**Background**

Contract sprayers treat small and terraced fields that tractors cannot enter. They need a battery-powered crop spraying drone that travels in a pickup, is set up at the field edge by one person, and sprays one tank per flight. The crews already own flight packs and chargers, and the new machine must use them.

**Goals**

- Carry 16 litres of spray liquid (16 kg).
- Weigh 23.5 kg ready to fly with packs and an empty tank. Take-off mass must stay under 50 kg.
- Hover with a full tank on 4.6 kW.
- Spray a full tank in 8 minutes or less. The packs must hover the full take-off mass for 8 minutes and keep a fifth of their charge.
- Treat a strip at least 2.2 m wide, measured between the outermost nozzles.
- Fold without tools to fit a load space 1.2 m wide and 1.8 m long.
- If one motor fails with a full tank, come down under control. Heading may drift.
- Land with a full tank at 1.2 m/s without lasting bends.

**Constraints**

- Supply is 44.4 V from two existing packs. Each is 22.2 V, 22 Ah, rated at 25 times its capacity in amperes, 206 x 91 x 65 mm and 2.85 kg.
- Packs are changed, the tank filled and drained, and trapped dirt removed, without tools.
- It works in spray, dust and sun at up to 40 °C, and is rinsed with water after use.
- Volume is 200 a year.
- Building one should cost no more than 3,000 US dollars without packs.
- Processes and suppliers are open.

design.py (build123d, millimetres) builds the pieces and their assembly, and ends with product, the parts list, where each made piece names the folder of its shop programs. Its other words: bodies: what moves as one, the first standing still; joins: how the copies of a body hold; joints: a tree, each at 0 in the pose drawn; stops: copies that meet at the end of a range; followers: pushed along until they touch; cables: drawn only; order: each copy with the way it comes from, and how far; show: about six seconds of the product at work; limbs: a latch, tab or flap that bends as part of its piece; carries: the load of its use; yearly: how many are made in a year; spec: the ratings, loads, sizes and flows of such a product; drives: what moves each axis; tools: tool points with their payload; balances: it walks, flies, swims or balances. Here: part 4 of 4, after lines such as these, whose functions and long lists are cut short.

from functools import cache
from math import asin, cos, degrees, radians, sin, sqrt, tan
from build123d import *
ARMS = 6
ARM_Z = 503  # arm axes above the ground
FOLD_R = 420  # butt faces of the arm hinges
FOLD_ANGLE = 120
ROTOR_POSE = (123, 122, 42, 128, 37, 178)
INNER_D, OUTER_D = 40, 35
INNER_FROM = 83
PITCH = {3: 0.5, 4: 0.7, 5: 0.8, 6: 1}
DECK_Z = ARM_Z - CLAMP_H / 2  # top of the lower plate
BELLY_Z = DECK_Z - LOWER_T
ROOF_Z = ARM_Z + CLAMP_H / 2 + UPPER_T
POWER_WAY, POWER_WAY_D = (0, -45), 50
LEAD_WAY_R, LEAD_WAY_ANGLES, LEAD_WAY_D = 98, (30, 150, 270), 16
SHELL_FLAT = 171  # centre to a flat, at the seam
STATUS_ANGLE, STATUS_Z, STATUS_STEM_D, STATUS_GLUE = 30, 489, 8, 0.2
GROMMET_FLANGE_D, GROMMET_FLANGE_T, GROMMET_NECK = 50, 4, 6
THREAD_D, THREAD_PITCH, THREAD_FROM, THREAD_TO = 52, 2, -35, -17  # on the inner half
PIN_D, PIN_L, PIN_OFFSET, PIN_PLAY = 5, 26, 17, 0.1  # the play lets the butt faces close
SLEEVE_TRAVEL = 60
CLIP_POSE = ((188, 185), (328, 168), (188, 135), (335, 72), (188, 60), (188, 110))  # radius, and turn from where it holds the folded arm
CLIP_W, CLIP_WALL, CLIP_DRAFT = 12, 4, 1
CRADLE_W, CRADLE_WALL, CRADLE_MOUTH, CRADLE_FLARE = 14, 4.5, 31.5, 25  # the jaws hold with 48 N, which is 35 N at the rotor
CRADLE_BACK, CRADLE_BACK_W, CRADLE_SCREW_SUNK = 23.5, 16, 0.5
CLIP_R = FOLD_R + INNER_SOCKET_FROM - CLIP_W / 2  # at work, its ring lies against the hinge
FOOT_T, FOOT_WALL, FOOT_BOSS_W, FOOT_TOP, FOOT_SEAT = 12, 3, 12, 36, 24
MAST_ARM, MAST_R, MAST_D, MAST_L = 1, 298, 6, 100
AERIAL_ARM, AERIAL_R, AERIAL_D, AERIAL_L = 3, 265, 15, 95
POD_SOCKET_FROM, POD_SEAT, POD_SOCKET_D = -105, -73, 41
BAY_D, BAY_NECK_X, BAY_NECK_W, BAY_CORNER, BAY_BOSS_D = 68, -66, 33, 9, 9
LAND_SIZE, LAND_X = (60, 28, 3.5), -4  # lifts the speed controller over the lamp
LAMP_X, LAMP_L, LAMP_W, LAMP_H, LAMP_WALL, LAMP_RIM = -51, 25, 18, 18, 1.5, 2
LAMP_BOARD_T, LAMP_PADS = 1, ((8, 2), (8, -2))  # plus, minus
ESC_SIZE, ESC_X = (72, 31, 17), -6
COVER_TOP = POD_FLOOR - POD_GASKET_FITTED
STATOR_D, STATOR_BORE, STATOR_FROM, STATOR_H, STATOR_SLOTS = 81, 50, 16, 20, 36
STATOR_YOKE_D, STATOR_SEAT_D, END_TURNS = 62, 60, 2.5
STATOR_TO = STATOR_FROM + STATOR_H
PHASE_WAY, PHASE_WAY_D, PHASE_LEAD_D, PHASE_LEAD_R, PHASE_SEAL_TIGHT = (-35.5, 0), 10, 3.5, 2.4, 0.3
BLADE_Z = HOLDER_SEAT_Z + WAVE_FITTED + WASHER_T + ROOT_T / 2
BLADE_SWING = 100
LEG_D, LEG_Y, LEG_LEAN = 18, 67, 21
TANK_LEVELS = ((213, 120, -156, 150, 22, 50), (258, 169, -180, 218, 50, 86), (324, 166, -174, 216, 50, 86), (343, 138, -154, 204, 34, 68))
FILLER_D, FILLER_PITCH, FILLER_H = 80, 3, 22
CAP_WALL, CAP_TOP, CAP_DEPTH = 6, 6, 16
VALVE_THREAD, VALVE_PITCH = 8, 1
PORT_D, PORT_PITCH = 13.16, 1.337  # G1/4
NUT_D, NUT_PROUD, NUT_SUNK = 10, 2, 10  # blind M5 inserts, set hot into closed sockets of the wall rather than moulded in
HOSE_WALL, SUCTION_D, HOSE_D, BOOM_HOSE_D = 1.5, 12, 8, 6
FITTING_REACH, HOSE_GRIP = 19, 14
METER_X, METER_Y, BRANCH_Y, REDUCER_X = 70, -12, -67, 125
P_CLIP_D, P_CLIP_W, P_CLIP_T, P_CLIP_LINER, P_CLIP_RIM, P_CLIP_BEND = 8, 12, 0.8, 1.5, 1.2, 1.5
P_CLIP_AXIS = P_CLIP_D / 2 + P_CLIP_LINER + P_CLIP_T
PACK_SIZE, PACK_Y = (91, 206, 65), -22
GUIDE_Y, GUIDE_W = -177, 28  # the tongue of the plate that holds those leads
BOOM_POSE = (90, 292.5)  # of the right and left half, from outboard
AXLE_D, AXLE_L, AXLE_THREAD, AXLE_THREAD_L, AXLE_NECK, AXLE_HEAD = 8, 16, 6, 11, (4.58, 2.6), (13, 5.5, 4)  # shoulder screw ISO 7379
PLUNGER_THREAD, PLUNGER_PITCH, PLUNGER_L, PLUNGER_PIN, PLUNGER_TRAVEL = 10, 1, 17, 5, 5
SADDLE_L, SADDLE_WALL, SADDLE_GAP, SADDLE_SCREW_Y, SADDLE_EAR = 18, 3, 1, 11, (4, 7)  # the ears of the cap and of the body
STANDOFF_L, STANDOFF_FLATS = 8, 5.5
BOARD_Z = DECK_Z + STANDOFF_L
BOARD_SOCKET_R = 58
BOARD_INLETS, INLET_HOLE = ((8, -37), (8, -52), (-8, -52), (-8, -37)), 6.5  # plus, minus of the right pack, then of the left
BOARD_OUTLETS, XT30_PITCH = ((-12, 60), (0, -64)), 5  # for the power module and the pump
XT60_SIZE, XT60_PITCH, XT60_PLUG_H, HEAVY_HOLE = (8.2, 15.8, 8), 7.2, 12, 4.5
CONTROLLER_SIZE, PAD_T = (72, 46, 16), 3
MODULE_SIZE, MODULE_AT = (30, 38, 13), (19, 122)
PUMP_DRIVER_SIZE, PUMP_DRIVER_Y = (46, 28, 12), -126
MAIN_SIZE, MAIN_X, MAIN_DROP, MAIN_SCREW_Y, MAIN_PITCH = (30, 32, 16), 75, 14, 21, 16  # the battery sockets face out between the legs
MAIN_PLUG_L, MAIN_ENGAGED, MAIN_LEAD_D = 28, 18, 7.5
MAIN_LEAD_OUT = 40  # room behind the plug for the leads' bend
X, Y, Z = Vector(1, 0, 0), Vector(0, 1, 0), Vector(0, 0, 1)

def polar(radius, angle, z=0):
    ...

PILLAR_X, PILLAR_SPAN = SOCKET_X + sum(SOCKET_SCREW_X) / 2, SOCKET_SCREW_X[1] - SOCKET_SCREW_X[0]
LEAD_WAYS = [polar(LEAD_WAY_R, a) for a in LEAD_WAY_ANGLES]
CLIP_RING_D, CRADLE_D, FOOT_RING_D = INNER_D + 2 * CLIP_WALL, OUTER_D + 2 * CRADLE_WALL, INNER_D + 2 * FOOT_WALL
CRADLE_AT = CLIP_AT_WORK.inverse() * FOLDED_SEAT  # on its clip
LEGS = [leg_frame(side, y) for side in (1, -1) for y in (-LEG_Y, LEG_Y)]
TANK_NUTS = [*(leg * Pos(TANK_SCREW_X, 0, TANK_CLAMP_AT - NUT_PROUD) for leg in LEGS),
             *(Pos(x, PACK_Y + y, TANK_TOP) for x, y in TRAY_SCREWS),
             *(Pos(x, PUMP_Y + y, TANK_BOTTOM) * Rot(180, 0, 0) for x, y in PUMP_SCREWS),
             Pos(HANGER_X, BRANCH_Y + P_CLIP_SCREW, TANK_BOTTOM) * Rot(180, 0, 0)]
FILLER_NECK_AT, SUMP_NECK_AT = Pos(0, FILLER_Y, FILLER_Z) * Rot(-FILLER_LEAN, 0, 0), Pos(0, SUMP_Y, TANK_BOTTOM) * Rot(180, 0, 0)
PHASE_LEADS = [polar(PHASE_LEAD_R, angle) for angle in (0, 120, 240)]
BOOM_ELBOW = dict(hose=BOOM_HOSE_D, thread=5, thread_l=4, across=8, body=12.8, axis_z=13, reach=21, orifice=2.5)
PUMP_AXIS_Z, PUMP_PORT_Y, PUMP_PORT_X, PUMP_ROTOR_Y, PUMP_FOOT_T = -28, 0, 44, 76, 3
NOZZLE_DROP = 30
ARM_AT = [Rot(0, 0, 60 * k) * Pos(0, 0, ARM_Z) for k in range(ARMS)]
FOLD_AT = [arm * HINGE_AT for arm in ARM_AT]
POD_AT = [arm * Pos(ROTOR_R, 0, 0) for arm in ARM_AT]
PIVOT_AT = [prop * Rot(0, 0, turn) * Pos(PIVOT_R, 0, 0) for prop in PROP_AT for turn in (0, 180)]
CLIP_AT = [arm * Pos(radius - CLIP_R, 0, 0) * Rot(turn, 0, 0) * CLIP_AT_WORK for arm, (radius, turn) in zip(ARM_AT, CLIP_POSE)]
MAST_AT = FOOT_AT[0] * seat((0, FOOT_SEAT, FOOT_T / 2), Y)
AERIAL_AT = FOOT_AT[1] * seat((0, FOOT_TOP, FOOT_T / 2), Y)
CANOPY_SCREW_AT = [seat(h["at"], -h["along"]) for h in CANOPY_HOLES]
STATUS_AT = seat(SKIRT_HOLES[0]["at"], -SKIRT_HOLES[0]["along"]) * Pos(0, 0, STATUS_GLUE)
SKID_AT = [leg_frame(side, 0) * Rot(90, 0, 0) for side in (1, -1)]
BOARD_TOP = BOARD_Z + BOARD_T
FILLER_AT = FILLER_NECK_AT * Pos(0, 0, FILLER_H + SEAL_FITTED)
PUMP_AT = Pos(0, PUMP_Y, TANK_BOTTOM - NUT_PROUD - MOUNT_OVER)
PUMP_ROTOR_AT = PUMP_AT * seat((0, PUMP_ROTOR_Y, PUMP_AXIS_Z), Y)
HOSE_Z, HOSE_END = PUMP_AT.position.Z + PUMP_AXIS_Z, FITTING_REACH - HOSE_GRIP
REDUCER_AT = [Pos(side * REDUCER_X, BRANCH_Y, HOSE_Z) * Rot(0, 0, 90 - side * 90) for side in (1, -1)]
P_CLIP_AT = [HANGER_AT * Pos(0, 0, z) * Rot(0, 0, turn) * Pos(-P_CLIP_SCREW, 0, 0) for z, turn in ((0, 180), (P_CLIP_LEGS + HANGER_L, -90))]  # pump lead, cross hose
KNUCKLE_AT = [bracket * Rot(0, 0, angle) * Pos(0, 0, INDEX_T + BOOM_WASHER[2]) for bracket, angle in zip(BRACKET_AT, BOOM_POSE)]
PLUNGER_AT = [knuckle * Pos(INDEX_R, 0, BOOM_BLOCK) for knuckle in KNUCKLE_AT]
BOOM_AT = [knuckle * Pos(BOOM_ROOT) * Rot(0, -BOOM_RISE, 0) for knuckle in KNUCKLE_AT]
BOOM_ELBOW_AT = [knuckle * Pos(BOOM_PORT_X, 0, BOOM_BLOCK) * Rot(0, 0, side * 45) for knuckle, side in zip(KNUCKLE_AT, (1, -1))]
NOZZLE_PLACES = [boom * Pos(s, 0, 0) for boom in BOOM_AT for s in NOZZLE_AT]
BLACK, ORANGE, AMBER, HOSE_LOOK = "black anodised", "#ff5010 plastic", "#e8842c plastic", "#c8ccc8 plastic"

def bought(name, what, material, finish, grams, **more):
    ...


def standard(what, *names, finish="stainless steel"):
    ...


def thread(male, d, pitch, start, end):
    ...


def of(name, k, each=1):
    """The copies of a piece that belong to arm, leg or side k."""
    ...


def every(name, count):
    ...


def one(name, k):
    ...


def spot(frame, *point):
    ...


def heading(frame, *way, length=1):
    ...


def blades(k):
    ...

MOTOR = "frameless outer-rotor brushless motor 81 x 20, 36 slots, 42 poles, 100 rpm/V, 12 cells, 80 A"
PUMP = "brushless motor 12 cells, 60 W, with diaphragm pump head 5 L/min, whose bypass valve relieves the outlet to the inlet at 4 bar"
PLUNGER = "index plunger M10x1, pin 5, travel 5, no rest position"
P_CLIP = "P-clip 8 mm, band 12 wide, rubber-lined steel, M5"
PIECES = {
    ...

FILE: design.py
    **standard("ISO7380 M3x5", "Skirt screw", "Pod cross screw"), **standard("ISO7380 M3x6", "Standoff screw", "Board screw", "Battery socket screw"),
    **standard("ISO7380 M3x8", "Cover screw", "Lug screw"), **standard("ISO7380 M3x12", "Nozzle screw"), **standard("ISO7380 M3x14", "Cage screw"),
    **standard("ISO7380 M4x12", "Lower clamp screw"), **standard("ISO7380 M4x30", "Leg screw", "Tee screw"), **standard("ISO10511 M4", "Leg nut", "Tee nut"),
    **standard("ISO7380 M5x10", "Retainer screw", "Battery plate screw"), **standard("ISO7380 M5x20", "Pump screw"), **standard("ISO7380 M5x35", "Hose clip screw"),
    **standard("ISO7380 M6x25", "Pivot screw"), **standard("ISO4762 M3x18", "Clip screw"), **standard("ISO10511 M3", "Clip nut"),
    **standard("ISO4762 M3x12", "Mast foot screw", "Tank clamp screw", "Pod clamp screw", "Holder screw"),
    **standard("ISO4762 M4x10", "Motor screw", "Pillar screw"), **standard("ISO4762 M4x12", "Clocking screw"), **standard("ISO4762 M4x16", "Socket screw"),
    **standard("ISO4762 M4x25", "Bracket screw"), **standard("ISO4762 M4x30", "Upper clamp screw"), **standard("ISO4762 M5x18", "Tank screw"),
    **standard("ISO7380 M4x5", "Inner hinge screw"), **standard("ISO10642 M3x6", "Outer hinge screw"), **standard("ISO10642 M3x12", "Cradle screw"),
    **standard("ISO2338 5x26", "Hinge pin"), **standard("ISO2338 3x10", "Stator pin"), **standard("ISO2338 5x20", "Boom stop pin"), **standard("ISO2338 3x8", "Clamp pin"),
    **standard("BEARING 6901", "Bearing outer ring", "Bearing inner ring"), **standard("ORING 45.5x2", "Sleeve ring", finish="black rubber"),
    **standard("ORING 5.5x1.5", "Boom plug ring", finish="black rubber"), **standard("NYLON M8", "Boom washer", finish="white plastic"),
    **bought("Friction washer", "plastic thrust washer 10 x 18 x 1, thickness within 0.05", "acetal", "black plastic", 0.25),
    **bought("Wave washer", "wave spring washer 10 x 16 x 0.2, for 10 mm shaft, 30 N", "spring steel", "bright steel", 0.187, flexible=True),
    **bought("Hose clip", P_CLIP, "zinc steel", "zinc steel", 4.9), **bought("Hose clip liner", P_CLIP, "rubber", "black rubber", 0.9),
    **bought("Hose clip spacer", "aluminium round spacer M5 x 25, plain, outside 10", "aluminium", "aluminium", 3.8),
    **bought("Retainer washer", "large washer ISO7093 M5, 15 x 1", "stainless steel", "stainless steel", 1.2),
    **bought("Canopy screw", "knurled thumb screw M4 x 10, low, head 16 x 3.5", "stainless steel 303", "blackened steel", 6.1, **thread(True, 4, 0.7, (0, 0, 0), (0, 0, -10))),
    **bought("Boom plug screw", "knurled thumb screw M3 x 8, high, head 12 x 7.5", "stainless steel 303", "stainless steel", 3.6, **thread(True, 3, 0.5, (0, 0, 0), (0, 0, -8))),
    **bought("Canopy washer", "sealing washer 4.2 x 12 x 1", "rubber EPDM", "black rubber", 0.1),
    **bought("Boom axle", "shoulder screw 8 x 16, M6, ISO 7379, stainless", "stainless steel", "stainless steel", 13.5,
             **thread(True, AXLE_THREAD, PITCH[AXLE_THREAD], (0, 0, -AXLE_NECK[1]), (0, 0, -AXLE_THREAD_L))),
    **bought("Plunger body", PLUNGER, "stainless steel", "stainless steel", 10, **thread(True, PLUNGER_THREAD, PLUNGER_PITCH, (0, 0, -1), (0, 0, -PLUNGER_L))),
    **bought("Plunger", PLUNGER, "stainless steel pin with a pa6 knob", "black plastic", 10),
    **bought("Standoff", "hexagon standoff M3 x 8, female-female, 5.5 across flats, brass", "brass", "brass", 1.41,
             threads=[thread(False, 3, 0.5, (0, 0, z), (0, 0, STANDOFF_L / 2))["threads"][0] for z in (0, STANDOFF_L)]),
    **bought("Tank nut", "blind heat-set insert M5, 10 x 12, knurled and grooved", "brass", "brass", 6.3, **thread(False, 5, 0.8, (0, 0, NUT_PROUD), (0, 0, 1.5 - NUT_SUNK))),
    **bought("Pump mount", "rubber vibration mount 14 x 11 with steel sleeve for M5, 3 mm panel", "rubber EPDM", "black rubber", 2.5),
    **bought("Phase seal", "cable seal for three leads of 3.5, 10 mm hole", "silicone", "black rubber", 0.5),
    **bought("Guide grommet", "rubber grommet for a 16 mm hole, 2 mm panel", "rubber", "black rubber", 1.2),
    **bought("Power grommet", "rubber grommet for a 50 mm hole, 3 mm panel", "rubber", "black rubber", 5),
    **bought("Lead grommet", "rubber grommet for a 16 mm hole, 3 mm panel", "rubber", "black rubber", 1.4),
    **bought("Pod grommet", "rubber grommet for a 19 mm hole, 7 mm panel", "rubber", "black rubber", 1.6),
    **bought("Skid plug", "tube end plug for tube dia. 18 x 1.5", "polyethylene", "black plastic", 1.3),
    **bought("Stator", MOTOR, "electrical steel and copper", "copper", 340), **bought("Magnet ring", MOTOR, "steel and NdFeB", BLACK, 130),
    **bought("Speed controller", "potted motor controller 80 A, 52.2 V, 72 x 31 x 17, with 12 V lamp output", "aluminium and epoxy", "dark grey plastic", 75),
    **bought("Flight controller", "agricultural flight controller 5 V, 8 motor and 2 pump outputs, gyros, accelerometers and barometer", "aluminium", BLACK, 87),
    **bought("Power module", "power module 11 to 52 V in, 5 V 3 A out, with voltage sensing", "plastic", "black plastic", 41),
    **bought("Receiver", "radio receiver 2.4 GHz, SBUS, 5 V", "plastic", "black plastic", 20),
    **bought("Pump controller", "potted step-down pump speed controller 52 V 5 A", "aluminium and epoxy", "dark grey plastic", 35),
    **bought("Satellite antenna", "satellite antenna with compass, 5 V", "plastic", "white plastic", 45),
    **bought("Radio aerial", "stub aerial 2.4 GHz", "plastic", "dark grey plastic", 18),
    **bought("Status lamp", "status lamp, three-colour LED, 5 V 0.5 W", "plastic", "#48ccff plastic", 8),
    **bought("Motor socket", "XT60 socket for boards, 60 A", "nylon and brass", "yellow plastic", 3.5),
    **bought("Motor plug", "XT60 plug, 60 A", "nylon and brass", "yellow plastic", 4),
    **bought("Battery socket", "battery socket with flange, 10 mm contacts, 180 A, 400 A peak", "nylon and brass", "yellow plastic", 30),
    **bought("Battery plug", "anti-spark battery plug, 10 mm contacts, 180 A, 400 A peak", "nylon and brass", "yellow plastic", 28),
    **bought("Battery", "lithium polymer battery pack 6S 22.2 V 22 Ah 25C, with protection board and thermistor", "lithium polymer", "#1d5fb8 plastic", 2850),
    **bought("Battery strap", "hook-and-loop battery strap 20 wide", "webbing", "black fabric", 14, flexible=True),
    **bought("Pump", PUMP, "plastic and aluminium", "black plastic", 270), **bought("Pump rotor", PUMP, "steel", BLACK, 70),
    **bought("Relief valve", "two-way breather valve M8 x 1 with a silicone flap, opens at 0.003 bar", "acetal", "black plastic", 2,
             **thread(True, VALVE_THREAD, VALVE_PITCH, (0, 0, 0), (0, 0, -CAP_TOP))),
    **bought("Strainer", "strainer disc 32, stainless gauze", "stainless steel", "stainless steel", 3),
    **bought("Sump elbow", "push-in elbow G1/4, 12 mm tube, 10 bar", "pbt", "black plastic", 27, **thread(True, PORT_D, PORT_PITCH, (0, 0, 0), (0, 0, -7))),
    **bought("Boom elbow", "push-in elbow M5, 6 mm tube, 10 bar", "pbt", "nickel", 7, **thread(True, 5, 0.8, (0, 0, 0), (0, 0, -4))),
    **bought("Flow meter", "in-line turbine flow meter 0.3 to 6 L/min, 8 mm push-in, 5 V", "acetal", "white plastic", 18),
    **bought("Hose tee", "push-in tee, 8 mm tube", "pbt", "black plastic", 12),
    **bought("Hose reducer", "push-in reducer, 8 to 6 mm tube", "pbt", "#141a30 plastic", 7),
    **bought("Suction hose", "polyurethane hose 12 x 9", "polyurethane", HOSE_LOOK, 12, flexible=True, tube=SUCTION_D),
    **bought("Delivery hose", "polyurethane hose 8 x 5", "polyurethane", HOSE_LOOK, 4, flexible=True, tube=HOSE_D),
    **bought("Short hose", "polyurethane hose 8 x 5, 45 long", "polyurethane", HOSE_LOOK, 1.7, flexible=True, tube=HOSE_D),
    **bought("Cross hose", "polyurethane hose 8 x 5, 185 long", "polyurethane", HOSE_LOOK, 7, flexible=True, tube=HOSE_D),
    **bought("Nozzle body", "split clamp-on nozzle holder with drip valve, for 10 mm pipe, 4 mm spigot", "acetal", "black plastic", 12,
             threads=[*thread(True, 12, 1, (0, 0, -NOZZLE_DROP), (0, 0, 5 - NOZZLE_DROP))["threads"],
                      *(thread(False, 3, 0.5, (0, y, -SADDLE_GAP / 2), (0, y, -SADDLE_GAP / 2 - SADDLE_EAR[1]))["threads"][0] for y in (SADDLE_SCREW_Y, -SADDLE_SCREW_Y))]),
    **bought("Nozzle cap", "clamp cap of the nozzle holder, for 10 mm pipe", "acetal", "black plastic", 2),
    **bought("Nozzle seal", "saddle seal of the nozzle holder, for 10 mm pipe", "rubber FKM", "black rubber", 0.1),
    **bought("Nozzle tip", "flat fan spray tip 110-015 in its cap", "acetal", "#e05070 plastic", 3, **thread(False, 12, 1, (0, 0, 4), (0, 0, 0))),
}

BODIES = {"frame": ["Lower plate-1"], "pump": ["Pump rotor-1"], "filler cap": ["Filler cap-1", "Filler seal-1", "Relief valve-1"]}
JOINS, JOINTS, STOPS, DRIVES, LIMBS, FOLLOWERS = [], [], [], [], [], []
OUTER_ARM = {"Outer hinge": 1, "Outer hinge screw": 2, "Sleeve ring": 1, "Outer tube": 1, "Pod housing": 1, "Pod grommet": 1, "Pod clamp screw": 4,
             "Pod cross screw": 1, "Phase seal": 1, "Pod gasket": 1, "Pod cover": 1, "Cover screw": 4, "Speed controller": 1, "Lamp lens": 1, "Lamp board": 1, "Guard cage": 1,
             "Cage screw": 2, "Motor base": 1, "Motor screw": 4, "Stator pin": 1, "Stator": 1, "Bearing outer ring": 2}
ROTOR = {"Bearing inner ring": 2, "Bearing spacer": 1, "Rotor shaft": 1, "Retainer washer": 1, "Retainer screw": 1, "Bell": 1, "Magnet ring": 1,
         "Blade holder": 1, "Holder screw": 4, "Pivot bush": 2, "Friction washer": 4, "Wave washer": 2, "Blade plate": 1, "Pivot screw": 2}
BOOM = {"Boom knuckle": 1, "Plunger body": 1, "Boom elbow": 1, "Boom tube": 1, "Boom plug": 1, "Boom plug ring": 1, "Boom plug screw": 1,
        "Nozzle body": 2, "Nozzle seal": 2, "Nozzle cap": 2, "Nozzle screw": 4, "Nozzle tip": 2}
THREAD_LOCKED = (("Retainer screw", 1, "Rotor shaft"), ("Holder screw", 4, "Bell"), ("Pivot screw", 2, "Blade holder"), ("Motor screw", 4, "Motor base"))
SLEEVE_TURN = 360 * SLEEVE_TRAVEL / THREAD_PITCH  # the thread lets go after nine turns, and the sleeve slides the rest of the way
BLADES_FOLDED = 84


def stowed(k, turned=0):
    """The turns of rotor k and its blades that lay them back along the arm, or so far turned from there."""
    return {f"rotor {k + 1}": (60 * k + 90 + turned - ROTOR_POSE[k]) % 360, f"blade {k + 1}a": BLADES_FOLDED, f"blade {k + 1}b": -BLADES_FOLDED}


def clip_ready(k):
    """The moves that bring the clip on arm k to where it takes the folded arm before it."""
    radius, turn = CLIP_POSE[k]
    return {f"clip {k + 1}.slide": CLIP_R - radius, f"clip {k + 1}.turn": -turn}


CLIP_BACK_STOPS = {MAST_ARM: ("Mast foot-1", MAST_R + FOOT_T / 2), AERIAL_ARM: ("Mast foot-2", AERIAL_R + FOOT_T / 2)}  # on the other arms, the grommet

for k in range(ARMS):
    n, fold, following = k + 1, FOLD_AT[k], (k + 1) % ARMS
    clip, (back_stop, back_r) = one("Transport clip", k), CLIP_BACK_STOPS.get(k, (one("Arm grommet", k), SHELL_FLAT + GROMMET_FLANGE_T))
    clip_slide = [r - CLIP_POSE[k][0] for r in (back_r + CLIP_W / 2, CLIP_R)]
    BODIES[f"clip {n}"] = [one(name, k) for name in ("Transport clip", "Clip screw", "Clip nut", "Clip cradle", "Cradle screw")]
    BODIES[f"arm {n}"] = [copy for name, each in OUTER_ARM.items() for copy in of(name, k, each)]
    BODIES[f"sleeve {n}"] = of("Locking sleeve", k)
    BODIES[f"rotor {n}"] = [copy for name, each in ROTOR.items() for copy in of(name, k, each)]
    JOINS += [[one(a, k), one(b, k), how] for a, b, how in (
        ("Inner tube", "Inner hinge", "glue"), ("Outer tube", "Outer hinge", "glue"), ("Hinge pin", "Inner hinge", "press"), ("Outer tube", "Pod housing", "clamp"),
        ("Arm grommet", "Inner tube", "press"), ("Stator", "Motor base", "glue"), ("Stator pin", "Motor base", "press"),
        ("Rotor shaft", "Bell", "press"), ("Magnet ring", "Bell", "glue"), ("Speed controller", "Pod cover", "glue"), ("Lamp lens", "Pod cover", "glue"),
        ("Lamp board", "Lamp lens", "glue"), ("Pod grommet", "Pod housing", "snap"), ("Phase seal", "Pod housing", "press"))]
    JOINS += [[one("Motor plug", k), one("Motor socket", k), "press"]]  # plugs are pushed in by hand and held by their sprung contacts
    JOINS += [[screw, one(piece, k), "glue"] for name, each, piece in THREAD_LOCKED for screw in of(name, k, each)]
    JOINS += [[one("Motor socket", k), "Distribution board-1", "solder"], [one("Seam gasket", k), "Skirt-1", "glue"],
              *([clamp, one("Inner tube", k), "clamp"] for clamp in of("Root clamp", k, 2)),
              *([pin, one("Root clamp", i), "press"] for i in (2 * k, 2 * k + 1) for pin in of("Clamp pin", i, 2)),
              *([ring, one("Motor base", k), "glue"] for ring in of("Bearing outer ring", k, 2)),
              *([ring, one("Rotor shaft", k), "press"] for ring in of("Bearing inner ring", k, 2))]
    JOINTS += [
        {"name": f"fold {n}", "type": "hinge", "on": "frame", "moves": f"arm {n}", "at": spot(fold, 0, PIN_OFFSET, 0), "axis": heading(fold, -1, 0, 0), "range": [0, FOLD_ANGLE],
         "after": {f"sleeve {n}": SLEEVE_TURN, **stowed(k), **stowed(following, 180), **clip_ready(following)},
         "holds_by": [one("Clip cradle", following), one("Outer tube", k)]},  # spread, the sleeve locks it
        {"name": f"clip {n}", "type": "turn-slide", "on": "frame", "moves": f"clip {n}", "at": spot(ARM_AT[k], CLIP_POSE[k][0], 0, 0), "axis": heading(ARM_AT[k], 1, 0, 0),
         "range": {"slide": clip_slide}, "holds_by": [clip, one("Inner tube", k)]},
        {"name": f"sleeve {n}", "type": "screw", "on": f"arm {n}", "moves": f"sleeve {n}", "at": spot(fold, 0, 0, 0), "axis": heading(fold, 0, 0, 1), "pitch": THREAD_PITCH,
         "range": [0, SLEEVE_TURN], "comes_out": True},
        {"name": f"rotor {n}", "type": "hinge", "on": f"arm {n}", "moves": f"rotor {n}", "at": spot(POD_AT[k], 0, 0, STATOR_TO), "axis": [0, 0, 1]}]
    STOPS += [{"joint": f"fold {n}", "at": angle, "between": [one("Outer hinge", k), one("Inner hinge", k)]} for angle in (0, FOLD_ANGLE)]
    STOPS += [{"joint": f"clip {n}.slide", "at": at, "between": [clip, stop]} for at, stop in zip(clip_slide, (back_stop, one("Inner hinge", k)))]
    for side, letter in ((1, "a"), (-1, "b")):
        jaw, cradle = sorted(side * x for x in (CRADLE_BACK_W / 2 + 1, CRADLE_D / 2 + 1)), CLIP_AT[k] * CRADLE_AT
        LIMBS += [{"name": f"jaw {n}{letter}", "of": one("Clip cradle", k), "box": [[jaw[0], -CRADLE_D / 2, -CRADLE_W], [jaw[1], CRADLE_BACK, CRADLE_W]],
                   "at": spot(cradle, side * (CRADLE_BACK_W / 2 + 1), OUTER_D / 2, 0), "axis": heading(cradle, 0, 0, side), "range": [0, 5]}]
        FOLLOWERS += [{"joint": f"jaw {n}{letter}", "between": [one("Clip cradle", k), one("Outer tube", (k - 1) % ARMS)], "toward": -1}]
    DRIVES += [{"joint": f"rotor {n}", "by": [one("Stator", k), one("Magnet ring", k)], "rated": 2.9, "peak": 5.2, "speed": 3840 * 6}]
    for i, (letter, blade) in enumerate(zip("ab", blades(k))):
        BODIES[f"blade {n}{letter}"] = [blade]
        JOINTS += [{"name": f"blade {n}{letter}", "type": "hinge", "on": f"rotor {n}", "moves": f"blade {n}{letter}", "at": spot(PIVOT_AT[2 * k + i], 0, 0, BLADE_Z),
                    "axis": [0, 0, 1], "range": [-BLADE_SWING, BLADE_SWING], "holds_by": [of("Friction washer", 2 * k + i, 2)[1], blade]}]

BOOM_RANGES = ([-BOOM_POSE[0], 90 - BOOM_POSE[0]], [270 - BOOM_POSE[1], 360 - BOOM_POSE[1]])
for k, name in enumerate(("right boom", "left boom")):
    BODIES[name] = [copy for piece, each in BOOM.items() for copy in of(piece, k, each)]
    BODIES[f"{name} lock"] = of("Plunger", k)
    JOINS += [[one("Boom tube", k), one("Boom knuckle", k), "glue"], [one("Boom axle", k), one("Boom bracket", k), "glue"],  # the axle by its thread lock
              [one("Boom stop pin", k), one("Boom bracket", k), "press"], [one("Boom bracket", k), one("Leg", 2 * k + 1), "clamp"],
              [one("Battery plug", k), one("Battery socket", k), "press"],  # plugged in by hand
              [one("Mast foot", k), one("Inner tube", (MAST_ARM, AERIAL_ARM)[k]), "clamp"],
              *([nozzle, one("Boom tube", k), "clamp"] for nozzle in of("Nozzle body", k, 2)),
              *([foam, one("Skid", k), "glue"] for foam in of("Skid foam", k, 2)), *([plug, one("Skid", k), "glue"] for plug in of("Skid plug", k, 2)),
              *([one("Battery strap", k), pack, "tie"] for pack in every("Battery", 2)), [one("Battery strap", k), "Battery plate-1", "tie"],
              *([mat, "Battery plate-1", "glue"] for mat in of("Battery mat", k, 2))]
    JOINTS += [{"name": name, "type": "hinge", "on": "frame", "moves": name, "at": spot(KNUCKLE_AT[k], 0, 0, 0), "axis": [0, 0, 1], "range": BOOM_RANGES[k],
                "after": {f"{name} lock": PLUNGER_TRAVEL}, "holds_by": [one("Plunger", k), one("Index plate", k)]},
               {"name": f"{name} lock", "type": "slide", "on": name, "moves": f"{name} lock", "at": spot(PLUNGER_AT[k], 0, 0, 0), "axis": [0, 0, 1], "range": [0, PLUNGER_TRAVEL]}]
    STOPS += [{"joint": name, "at": BOOM_RANGES[k][k], "between": [one("Boom knuckle", k), one("Boom stop pin", k)]},
              {"joint": name, "at": BOOM_RANGES[k][1 - k], "between": [one("Boom knuckle", k), one("Boom bracket", k)]}]

HOSE_ENDS = (("Suction hose-1", "Sump elbow-1", "Pump-1"), ("Delivery hose-1", "Pump-1", "Flow meter-1"), ("Short hose-1", "Flow meter-1", "Hose tee-1"),
             ("Short hose-2", "Hose tee-1", "Hose reducer-1"), ("Cross hose-1", "Hose tee-1", "Hose reducer-2"))
JOINS += [*([one("Tank clamp", k), one("Leg", k), "clamp"] for k in range(4)), *([nut, "Tank-1", "press"] for nut in every("Tank nut", len(TANK_NUTS))),
          *([grommet, "Lower plate-1", "snap"] for grommet in ["Power grommet-1", *every("Lead grommet", 3)]),
          ["Guide grommet-1", "Battery plate-1", "snap"], ["Battery divider-1", "Battery plate-1", "glue"], *([mount, "Pump-1", "snap"] for mount in every("Pump mount", 4)),
          *([module, "Lower plate-1", "glue"] for module in ("Power module-1", "Receiver-1", "Pump controller-1")),  # double-sided tape
          ["Controller pad-1", "Distribution board-1", "glue"], ["Flight controller-1", "Controller pad-1", "glue"],  # the pad is sticky on both faces
          *([hose, fitting, "press"] for hose, *ends in HOSE_ENDS for fitting in ends),  # held by the fittings' collets, and freed by their rings
          ["Hose clip liner-2", "Cross hose-1", "clamp"], ["Status lamp-1", "Skirt-1", "glue"],
          ["Filler neck-1", "Tank-1", "weld"], ["Sump neck-1", "Tank-1", "weld"],  # by spinning
          ["Mast-1", "Mast foot-1", "glue"], ["Satellite antenna-1", "Mast-1", "glue"], ["Radio aerial-1", "Mast foot-2", "glue"]]
JOINTS += [{"name": "pump", "type": "hinge", "on": "frame", "moves": "pump", "at": spot(PUMP_ROTOR_AT, 0, 0, 0), "axis": [0, 1, 0]},
           {"name": "filler cap", "type": "screw", "on": "frame", "moves": "filler cap", "at": spot(FILLER_AT, 0, 0, 0), "axis": heading(FILLER_AT, 0, 0, 1), "pitch": FILLER_PITCH,
            "range": [0, 360 * (CAP_DEPTH + 2) / FILLER_PITCH], "comes_out": True}]
DRIVES += [{"joint": "pump", "by": ["Pump-1", "Pump rotor-1"], "rated": 0.15, "peak": 0.3, "speed": 3000 * 6}]


# ---- Order of assembly

def put(copies, way=None, travel=30, **more):
    step = {"put": [copies] if isinstance(copies, str) else copies, **more}
    return {**step, "from": list(way), "travel": travel} if way else step


def group(name, *steps):
    return {"group": name, "steps": list(steps)}


ABOVE, BELOW, RIGHT, LEFT, AHEAD = (0, 0, 1), (0, 0, -1), (1, 0, 0), (-1, 0, 0), (0, -1, 0)
FILLER_WAY = heading(FILLER_AT, 0, 0, 1)
CLIP_ASIDE = {part: heading(ARM_AT[5], 1, 0, 0, length=CLIP_R - CLIP_POSE[5][0]) for part in (*BODIES["clip 6"], "jaw 6a", "jaw 6b")}  # slid out, it leaves the packs' way free


def arm_steps(k):
    """Builds motor, pod and arm k aside."""
    n, out, back = k + 1, heading(ARM_AT[k], 1, 0, 0), heading(ARM_AT[k], -1, 0, 0)
    pin_up = heading(FOLD_AT[k], -1, 0, 0)
    lower, upper = zip(of("Bearing outer ring", k, 2), of("Bearing inner ring", k, 2))
    nut_side, screw_side, mouth = heading(CLIP_AT[k], 0, -1, 0), heading(CLIP_AT[k], 0, 1, 0), heading(CLIP_AT[k] * CRADLE_AT, 0, -1, 0)
    rings = [put(f"@clip {n}", back, 280), put(of("Clip screw", k), screw_side, 20), put(of("Clip nut", k), nut_side, 8)]
    for i, arm in enumerate((MAST_ARM, AERIAL_ARM)):
        rings += [put(one("Mast foot", i), back, 240), put(one("Mast foot screw", i), (ABOVE, BELOW)[i])] * (arm == k)
    return [
        group(f"clip {n}", put(of("Transport clip", k)), put(of("Clip cradle", k), mouth), put(of("Cradle screw", k), mouth, 50)),
        group(f"bell {n}", put(of("Bell", k)), put(of("Rotor shaft", k), ABOVE, 45), put(of("Magnet ring", k), BELOW, 35)),
        group(f"motor {n}", put(of("Motor base", k)), put(of("Stator pin", k), ABOVE), put(of("Stator", k), ABOVE), put(list(lower), BELOW),
              put(of("Bearing spacer", k), ABOVE), put(list(upper), ABOVE), put(f"@bell {n}", ABOVE, 40),
              put(of("Retainer washer", k), BELOW), put(of("Retainer screw", k), BELOW)),
        group(f"cover {n}", put(of("Pod cover", k)), put(of("Lamp lens", k), ABOVE), put(of("Lamp board", k), ABOVE), put(of("Speed controller", k), ABOVE),
              put(of("Pod gasket", k), ABOVE)),
        group(f"pod {n}", put(of("Pod housing", k)), put(of("Pod grommet", k), back, 50), put(f"@motor {n}", ABOVE), put(of("Motor screw", k, 4), BELOW, 45),
              put(of("Phase seal", k), BELOW, 40), put(f"@cover {n}", BELOW), put(of("Cover screw", k, 4), BELOW), put(of("Guard cage", k), BELOW, 70), put(of("Cage screw", k, 2), BELOW)),
        group(f"folding arm {n}", put(of("Inner hinge", k)), put(of("Outer hinge", k), out), put(of("Hinge pin", k), pin_up, 40), put(of("Sleeve ring", k), out, 50),
              put(of("Inner tube", k), back, 55), put(of("Outer tube", k), out, 55),
              *(put([of(name, k, 2)[i] for name in ("Inner hinge screw", "Outer hinge screw")], side) for i, side in enumerate((BELOW, ABOVE))), put(of("Locking sleeve", k), out, 400),
              put(f"@pod {n}", out, 45), put(of("Pod cross screw", k) + of("Pod clamp screw", k, 4), ABOVE), *rings,
              put(of("Arm grommet", k), back, 100))]


def leg_steps(k):
    """Builds the leg frame of side k aside, and pushes it up through the tank's clamps into its sockets."""
    leg, ends = LEGS[2 * k], [heading(SKID_AT[k], 0, 0, way) for way in (1, -1)]
    return [
        group(f"leg frame {k + 1}", put(of("Skid", k)), *(put(tee, (0, way, 0), 200) for tee, way in zip(of("Skid tee", k, 2), (-1, 1))),
              put(of("Leg", k, 2), heading(leg, 0, 0, 1), 40), put(of("Tee screw", k, 4), heading(leg, 1, 0, 0), 35), put(of("Tee nut", k, 4), heading(leg, -1, 0, 0), 8),
              *(put(foam, end, 120) for foam, end in zip(of("Skid foam", k, 2), ends)), *(put(plug, end) for plug, end in zip(of("Skid plug", k, 2), ends)),
              put(of("Boom bracket", k), heading(leg, 0, 0, 1), 280), put(of("Bracket screw", k), heading(leg, 0, -1, 0)), put(of("Boom stop pin", k), ABOVE, 12)),
        put(f"@leg frame {k + 1}", heading(leg, 0, 0, -1), 200), put(of("Leg screw", k, 2), heading(leg, 0, -1, 0), 35),
        put(of("Leg nut", k, 2), path=[heading(leg, 0, 1, 0, length=8), heading(leg, 1, 0, -1, length=200)]), put(of("Tank clamp screw", k, 2), heading(leg, 0, 1, 0))]


def boom_steps(k):
    out, down, up = (heading(BOOM_AT[k], *way) for way in (X, -Z, Z))
    return [
        group(f"boom plug {k + 1}", put(of("Boom plug", k)), put(of("Boom plug ring", k), heading(BOOM_AT[k], -1, 0, 0), 8)),
        group(f"boom {k + 1}", put(of("Boom knuckle", k)), put(of("Boom elbow", k), ABOVE), put(of("Plunger body", k) + of("Plunger", k), ABOVE), put(of("Boom tube", k), out),
              put(of("Nozzle seal", k, 2), down), put(of("Nozzle body", k, 2), down), put(of("Nozzle cap", k, 2), up), put(of("Nozzle screw", k, 4), up), put(of("Nozzle tip", k, 2), down),
              put(f"@boom plug {k + 1}", out), put(of("Boom plug screw", k), up)),
        put(of("Index plate", k), ABOVE, 15), put(of("Boom washer", k), ABOVE, 12), put(f"@boom {k + 1}", ABOVE, 12), put(of("Boom axle", k), ABOVE)]


def propeller_steps(k):
    """Builds propeller k on the bench, from two blades matched within 0.1 g; it is balanced on its pilot, and goes on and comes off whole."""
    washers = of("Friction washer", k, 4)
    return [group(f"propeller {k + 1}", put(of("Blade holder", k)), put(of("Pivot bush", k, 2), ABOVE), put(of("Wave washer", k, 2), ABOVE), put(washers[::2], ABOVE),
                  put(blades(k), ABOVE), put(washers[1::2], ABOVE), put(of("Blade plate", k), ABOVE), put(of("Pivot screw", k, 2), ABOVE)),
            put(f"@propeller {k + 1}", ABOVE), put(of("Holder screw", k, 4), ABOVE, 40)]


ORDER = [
    *(group(f"root clamp {i + 1}", put(one("Root clamp", i)), put(of("Clamp pin", i, 2), BELOW)) for i in range(2 * ARMS)),
    put("Lower plate-1"), *(put(f"@root clamp {i + 1}", ABOVE) for i in range(2 * ARMS)), put(every("Lower clamp screw", 24), BELOW), put(["Power grommet-1", *every("Lead grommet", 3)], ABOVE),
    put(every("Standoff", 4), ABOVE), put(every("Standoff screw", 4), BELOW), put(every("Battery socket", 2) + ["Pump controller-1"], BELOW), put(every("Battery socket screw", 4), BELOW),
    group("board", put("Distribution board-1"), put(every("Motor socket", 6), ABOVE), put("Controller pad-1", ABOVE), put("Flight controller-1", ABOVE)),
    put("@board", ABOVE, 60), put(every("Board screw", 4) + ["Power module-1", "Receiver-1"], ABOVE, 60),
    put("Skirt-1", BELOW, 50), put(every("Skirt screw", 8), BELOW), put("Status lamp-1", heading(STATUS_AT, 0, 0, 1)),
    put(every("Leg socket", 4), BELOW), put(every("Leg pillar", 4), ABOVE, 60), put(every("Socket screw", 8), ABOVE, 60), put(every("Seam gasket", 6), ABOVE, 40),
    *(step for k in range(ARMS) for step in (*arm_steps(k), put(f"@folding arm {k + 1}", heading(ARM_AT[k], 1, 0, 0), 100))),
    group("upper plate", put("Upper plate-1"), put(every("Canopy lug", 3), ABOVE), put(every("Lug screw", 6), BELOW)),
    put(every("Motor plug", 6), ABOVE, 50), put("@upper plate", ABOVE), put(every("Clocking screw", 6) + every("Pillar screw", 4), ABOVE),
    put(every("Upper clamp screw", 24), ABOVE, 40), put("Mast-1", ABOVE), put("Satellite antenna-1", ABOVE), put("Radio aerial-1", BELOW),
    group("pump", put(["Pump-1", "Pump rotor-1"]), put(every("Pump mount", 4), ABOVE)),
    group("tank", put("Tank-1"), *(put(one("Tank nut", n), heading(nut, 0, 0, 1), 20) for n, nut in enumerate(TANK_NUTS)),
          put("Filler neck-1", FILLER_WAY), put("Sump neck-1", BELOW),
          *(put(one(name, n), heading(leg, 0, 0, 1), 20) for n, leg in enumerate(LEGS) for name in ("Tank clamp", "Tank screw")),
          put("Sump seal-1", BELOW), put("Strainer-1", BELOW), put("Sump cap-1", BELOW), put("Sump elbow-1", BELOW),
          put(["Hose clip-1", "Hose clip liner-1"], BELOW), put("Hose clip spacer-1", BELOW), put(["Hose clip-2", "Hose clip liner-2"], BELOW), put("Hose clip screw-1", BELOW, 40),
          put("@pump", BELOW), put(every("Pump screw", 4), BELOW), put("Suction hose-1", LEFT, 60), put("Delivery hose-1", RIGHT),
          put("Flow meter-1", AHEAD), put("Short hose-1", AHEAD), put("Hose tee-1", AHEAD), put("Short hose-2", RIGHT), put("Hose reducer-1", RIGHT),
          put("Cross hose-1", LEFT, 60), put("Hose reducer-2", LEFT),
          put("Battery plate-1", ABOVE), put(every("Battery plate screw", 4) + every("Battery mat", 4), ABOVE), put(["Battery divider-1", "Guide grommet-1"], ABOVE),
          put("Filler seal-1", FILLER_WAY), put("Filler cap-1", FILLER_WAY), put("Relief valve-1", FILLER_WAY)),
    put("@tank", BELOW, 60), *leg_steps(0), *leg_steps(1), *boom_steps(0), *boom_steps(1),
    *(put(pack, path=[[0, 0, 5], [0, -300, 0]], aside=CLIP_ASIDE) for pack in every("Battery", 2)), put(every("Battery strap", 2), in_place="tied"),
    put("Battery plug-1", RIGHT, 120), put("Battery plug-2", LEFT, 120),
    put("Canopy-1", ABOVE, 80), *(put(one(name, n), heading(at, 0, 0, 1)) for n, at in enumerate(CANOPY_SCREW_AT) for name in ("Canopy washer", "Canopy screw")),
    *(step for k in range(ARMS) for step in propeller_steps(k))]

# ---- Cables and the hoses to the booms

def cable(d, finish, *runs):
    """A cable along the corners of each run (body, frame, corners), with bends of 3.3 diameters."""
    corners = [(body, (frame * Pos(*point)).position) for body, frame, points in runs for point in points]
    ways = [(b - a).normalized() for (_, a), (_, b) in zip(corners, corners[1:])]
    stations = [(*corners[0], ways[0])]
    for (body, corner), before, after in zip(corners[1:], ways, ways[1:]):
        reach = 3.3 * d * tan(radians(before.get_angle(after) / 2))
        stations += [(body, corner - before * reach, before), (body, corner + after * reach, after)] if reach > 1 else [(body, corner, (before + after).normalized())]
    stations.append((*corners[-1], ways[-1]))
    return {"d": d, "finish": finish, "through": [[body, [round(v, 2) for v in point], [round(v, 4) for v in way]] for body, point, way in stations]}


def fixed(*points):
    return "frame", Location(), [tuple(p) for p in points]


PLUS, MINUS, SIGNAL = "red rubber", "black rubber", "white plastic"
PORT_X, PORT_Z = CONTROLLER_SIZE[0] / 2 - 4, BOARD_TOP + PAD_T + CONTROLLER_SIZE[2] / 2
PORT_PITCH_Y = (CONTROLLER_SIZE[1] - 8) / 8
MOTOR_PORTS = ((1, 2.5, 1), (1, 3.5, -1), (-1, 3.5, 1), (-1, -2.5, 1), (-1, -3.5, -1), (1, -3.5, 1))  # end, place, and the side on which the lead passes the plug
ESC_FACE, ESC_TOP, PLUG_TOP = ESC_X - ESC_SIZE[0] / 2, COVER_TOP + LAND_SIZE[2] + ESC_SIZE[2], BOARD_TOP + XT60_SIZE[2] + XT60_PLUG_H - ARM_Z
LOFT_Z = ROOF_Z - 14  # leads cross the hub at this height
PUMP_DRIVER_BACK, UNDER_Z = PUMP_DRIVER_Y + PUMP_DRIVER_SIZE[1] / 2, BELLY_Z - 9
MODULE_TOP = DECK_Z + MODULE_SIZE[2]


def through_fold(k, y, z, d):
    """The way through hinge k. The waves in the tubes give the 45 mm that the fold takes."""
    inner = [(FOLD_R - 36 * n, y, z + (-1) ** n * (12 + 1.5 * d) * (1 < n < 7)) for n in range(7, 0, -1)]
    outer = [(FOLD_R + 34 * n, y, z + (-1) ** n * (9 + 1.5 * d) * (1 < n < 5)) for n in range(1, 6)]
    return ("frame", ARM_AT[k], inner), (f"arm {k + 1}", ARM_AT[k], outer)


def arm_cables(k):
    arm, pod, (end, place, side) = f"arm {k + 1}", POD_AT[k], MOTOR_PORTS[k]
    leads = []
    for way, finish in ((1, PLUS), (-1, MINUS)):
        y = way * XT60_PITCH / 2
        leads.append(cable(4, finish, ("frame", ARM_AT[k], [(BOARD_SOCKET_R, y, PLUG_TOP), (BOARD_SOCKET_R, y, PLUG_TOP + 13.5), (INNER_FROM - 4, y, PLUG_TOP + 13.5), (INNER_FROM + 30, y, 8)]),
                           *through_fold(k, y, 0, 4), (arm, pod, [(POD_SEAT - 20, way * 2.6, -6), (BAY_NECK_X + 4, way * 2.6, -6), (ESC_FACE - 8, way * 6, -8), (ESC_FACE, way * 6, -8)])))
    leads.append(cable(2, SIGNAL, fixed((end * PORT_X, place * PORT_PITCH_Y, PORT_Z), (end * (PORT_X + 12), place * PORT_PITCH_Y, PORT_Z)),
                       ("frame", ARM_AT[k], [(BOARD_SOCKET_R + 2, side * 13, -6), (INNER_FROM + 20, side * 10, -4)]), *through_fold(k, 0, 0, 2),
                       (arm, pod, [(POD_SEAT - 20, 0, -1), (BAY_NECK_X + 8, 0, -1), (ESC_FACE - 6, 0, -4), (ESC_FACE, 0, -4)])))
    for x, y, _ in (Vector(PHASE_WAY) + lead for lead in PHASE_LEADS):
        leads.append(cable(PHASE_LEAD_D, MINUS, (arm, pod, [(x, y, ESC_TOP), (x, y, STATOR_FROM - END_TURNS)])))
    for (x, y), finish in zip(LAMP_PADS, (PLUS, MINUS)):
        leads.append(cable(1, finish, (arm, pod, [(ESC_FACE, y, -14), (LAMP_X - x, y, -14), (LAMP_X - x, y, COVER_TOP + LAMP_WALL + LAMP_BOARD_T)])))
    return leads


def side_cables(k):
    """From pack k through its plug to the board, and the hose to boom k."""
    side, z, leads = (1, -1)[k], BELLY_Z - MAIN_DROP, []
    back, plug_end, pack_face = MAIN_X - MAIN_SIZE[0] / 2, MAIN_X + MAIN_SIZE[0] / 2 + MAIN_PLUG_L, PACK_Y - side * PACK_SIZE[1] / 2  # the left pack has its leads aft
    loop = pack_face - side * 27
    for (x, y), finish in zip(BOARD_INLETS[2 * k:], (PLUS, MINUS)):
        way = 1 if y > POWER_WAY[1] else -1
        lane, lift = way * MAIN_PITCH / 2, 4.5 * way * side
        leads.append(cable(MAIN_LEAD_D, finish, fixed((side * back, lane, z), (side * (back - 18 - 2 * way), lane, z), (x, y, z), (x, y, BOARD_Z + 1.5))))
        leads.append(cable(MAIN_LEAD_D, finish, fixed((side * plug_end, lane, z), (side * (plug_end + MAIN_LEAD_OUT), lane, z), (side * (146 + lift), lane - side * 8, 400 - lift),
                                                      (side * (122 + lift), PACK_Y - side * 70, 378 - lift), (side * (116 + lift), loop, 376 - lift),
                                                      (side * 64, loop, 390 - lift), (side * 64, pack_face, 390 - lift))))
    mouth = BOOM_ELBOW["reach"]
    leads.append(cable(BOOM_HOSE_D, HOSE_LOOK, ("frame", REDUCER_AT[k], [(HOSE_END, 0, 0)]),
                       fixed((side * 172, BRANCH_Y, HOSE_Z), (side * 196, -30, 205), (side * 186, 30, 228), (side * 160, 160, 214)),
                       (("right boom", "left boom")[k], BOOM_ELBOW_AT[k], [(mouth + 42, 0, BOOM_ELBOW["axis_z"]), (mouth - HOSE_GRIP, 0, BOOM_ELBOW["axis_z"])])))
    return leads


def from_port(end, place):
    """Out of a socket of the flight controller and up over the plugs."""
    y = place * PORT_PITCH_Y
    return [(end * PORT_X, y, PORT_Z), (end * (PORT_X + 12), y, PORT_Z), (end * (PORT_X + 12), y, LOFT_Z + 2 * place)]


def down_way(n, x, y):
    return [LEAD_WAYS[n] + Vector(x, y, LOFT_Z), LEAD_WAYS[n] + Vector(x, y, UNDER_Z)]


def outlet_pair(n, *points):
    x, y = BOARD_OUTLETS[n]
    return [cable(2, finish, fixed((x + shift, y, BOARD_TOP), (x + shift, y, LOFT_Z - 10), *(Vector(p) + X * shift for p in points)))
            for shift, finish in ((XT30_PITCH / 2, PLUS), (-XT30_PITCH / 2, MINUS))]


MAST_TOP, AERIAL_ROOT = (MAST_AT * Pos(0, 0, MAST_L)).position, AERIAL_AT.position

LEAD_CLIP = (P_CLIP_AT[0] * Pos(0, 0, P_CLIP_AXIS)).position
HUB_CABLES = [
    *outlet_pair(0, (-6, 98, LOFT_Z - 10), (-MODULE_AT[0], MODULE_AT[1], LOFT_Z - 10), (-MODULE_AT[0], MODULE_AT[1], MODULE_TOP)),
    *outlet_pair(1, (0, 2 - LEAD_WAY_R, LOFT_Z - 10), (0, 2 - LEAD_WAY_R, UNDER_Z), (0, PUMP_DRIVER_BACK, UNDER_Z)),
    cable(2, MINUS, fixed(*from_port(-1, 0.5), (-8, 70, LOFT_Z), (-8, MODULE_AT[1], LOFT_Z), (-8, MODULE_AT[1], MODULE_TOP))),
    *(cable(1.2, finish, fixed(*(Vector(p) + Vector(1, 0, 1) * shift for p in (*from_port(1, 1.5), (8, 70, LOFT_Z), (8, MODULE_AT[1], LOFT_Z))), (8 + shift, MODULE_AT[1], MODULE_TOP)))
      for shift, finish in ((-1.3, MINUS), (0, PLUS), (1.3, SIGNAL))),
    cable(2, SIGNAL, fixed(*from_port(-1, -1.5), (-4, -60, LOFT_Z), *down_way(2, -1.5, -2), (-8, PUMP_DRIVER_BACK, UNDER_Z))),
    cable(2, MINUS, fixed(*from_port(1, -0.5), polar(LEAD_WAY_R - 22, STATUS_ANGLE + 4, LOFT_Z + 6), (PILLAR_X + 14, LEG_Y - 20, LOFT_Z + 6),
                          polar(SHELL_FLAT - 24, STATUS_ANGLE, STATUS_Z + 2), spot(STATUS_AT, 0, 0, -4))),
    cable(2, MINUS, fixed(*from_port(1, 0.5), *down_way(0, 0, 0), (152, LEG_Y - 22, UNDER_Z), polar(200, 40, UNDER_Z), polar(MAST_R - 30, 54, ARM_Z - 18), polar(MAST_R - 10, 55, ARM_Z + 30),
                          MAST_TOP + Vector(6, -6, -40), MAST_TOP + Vector(12, -6, 0))),
    cable(2, MINUS, fixed((MODULE_AT[0], MODULE_AT[1] - 10, MODULE_TOP), (MODULE_AT[0], MODULE_AT[1] - 10, LOFT_Z + 6), (0, 70, LOFT_Z + 6), (-58, 36, LOFT_Z + 6), *down_way(1, 0, 0),
                          polar(190, 174, UNDER_Z), polar(AERIAL_R - 24, 180, UNDER_Z), AERIAL_ROOT + Vector(AERIAL_D / 2, 0, -4))),
    cable(2, SIGNAL, fixed(*from_port(1, -1.5), (4, -60, LOFT_Z), *down_way(2, 1.5, -2.5)[:1], (1.5, -LEAD_WAY_R - 2.5, UNDER_Z - 12), (0, GUIDE_Y + 4.2, UNDER_Z - 14), (0, GUIDE_Y + 4.2, 343),
                           (-6, -199, 318), (-4, -203, 309), (53, -204, 305), (57, -198, 246), (55, -160, 192), (METER_X, METER_Y - 36, 186), (METER_X, METER_Y - 11, HOSE_Z + 13))),
    cable(P_CLIP_D, "#1c2f8c rubber", fixed((0, PUMP_DRIVER_Y - PUMP_DRIVER_SIZE[1] / 2, UNDER_Z), (0, GUIDE_Y - 1.2, UNDER_Z), (0, GUIDE_Y - 1.2, 341), (-16, -208, 302), (48, -202, 298),
                                            (50, -198, 246), (48, -160, 190), LEAD_CLIP - Y * 45, LEAD_CLIP + Y * 80, (58, 66, 175), (58, 122, HOSE_Z + 4), (24.5, 122, HOSE_Z)))]

# Rails: 44.4 V, 115 A in a hover and 330 A for the seconds of full thrust, from the two packs in series (550 A), through the anti-spark plugs (180 A, 400 A peak)
#        and 6 AWG leads to the distribution board;
#        5 V 3 A from the power module (2 A fuse on the board) to the flight controller, which feeds receiver, satellite antenna, status lamp and flow meter;
#        12 V 60 mA from each speed controller to its lamp board.
# Rotor motors 1 to 6: the speed controller in the pod (80 A; it takes 19 A in a hover, and 55 A for 5.2 N m at 3840 rpm), by three 14 AWG phase leads;
#        it has a 12 AWG pair from its XT60 plug (60 A), with no fuse that could stop it in flight, and a signal lead from motor output 1 to 6.
# Pump motor: the pump controller (5 A fuse on the board; signal lead from pump output 1), by the blue three-core lead.
# Sensors: satellite antenna and compass, flow meter, and the pack voltage from the power module, each by its own lead to the flight controller.
# The motors have no brakes or encoders, and there is no stop button: they are disarmed by radio and stop if their signal fails, and the anti-spark plugs isolate the packs.
# Leads of several cores are drawn as one; braided sleeves at the folds, cable ties and the small plugs are left off
# The two hoses to the booms bend as the booms fold, and so stand among the cables
CABLES = [*(lead for k in range(ARMS) for lead in arm_cables(k)), *side_cables(0), *side_cables(1), *HUB_CABLES]

SPIN = {f"rotor {k + 1}": 1080 if k % 2 else -1080 for k in range(ARMS)}
LOCKS_OUT, LOCKS_IN = ({f"{side} boom lock": lift for side in ("right", "left")} for lift in (PLUNGER_TRAVEL, 0))
SHOW = [
    {"move": LOCKS_OUT, "seconds": 0.2}, {"move": {"right boom": BOOM_RANGES[0][0], "left boom": BOOM_RANGES[1][1]}, "seconds": 0.8}, {"move": LOCKS_IN, "seconds": 0.2},
    {"light": True, "move": {**SPIN, "pump": 1800}, "seconds": 2.5, "steady": True},
    {"move": {**LOCKS_OUT, **{joint: SPIN.get(joint, 0) + angle for k in range(ARMS) for joint, angle in stowed(k).items()}}, "seconds": 0.8},
    {"move": {"right boom": 0, "left boom": 0, **{f"sleeve {k + 1}": SLEEVE_TURN for k in range(ARMS)},
              **{joint: value for k in range(ARMS) for joint, value in clip_ready(k).items()}}, "seconds": 1},
    {"move": {**LOCKS_IN, **{f"fold {k + 1}": FOLD_ANGLE for k in range(ARMS)}}, "seconds": 1.5}]

FLOWS = [  # from the filler to the pump, from the pump to a boom's hose, and from there to the outer nozzle
    {"of": "water", "bar": 0, "in": spot(FILLER_NECK_AT, 0, 0, 10), "out": spot(PUMP_AT, -20, PUMP_PORT_Y, PUMP_AXIS_Z), "bore": 2},
    {"of": "water", "bar": 4, "in": spot(PUMP_AT, 20, PUMP_PORT_Y, PUMP_AXIS_Z), "out": spot(REDUCER_AT[0], FITTING_REACH - 2, 0, 0), "bore": 3},
    {"of": "water", "bar": 4, "in": spot(BOOM_ELBOW_AT[0], BOOM_ELBOW["reach"] - 2, 0, BOOM_ELBOW["axis_z"]), "out": spot(NOZZLE_PLACES[1], 0, 0, -NOZZLE_DROP - 2), "bore": 2}]

product = {
    "name": "Six-rotor folding crop sprayer, 16 L",
    "yearly": 200,
    "pieces": PIECES, "bodies": BODIES, "joins": JOINS, "joints": JOINTS, "stops": STOPS, "limbs": LIMBS, "followers": FOLLOWERS, "drives": DRIVES,
    "order": ORDER, "show": SHOW, "cables": CABLES,
    "tools": [{"on": "Tank-1", "at": [0, 0, TANK_LEVELS[1][0]], "payload_kg": 16}],
    "balances": True,
    "carries": [{"on": ["Tank-1"], "newtons": 160}],
    "spec": {"grams": 23500, "volts": 44.4, "watts": 4600, "flows": FLOWS},
}
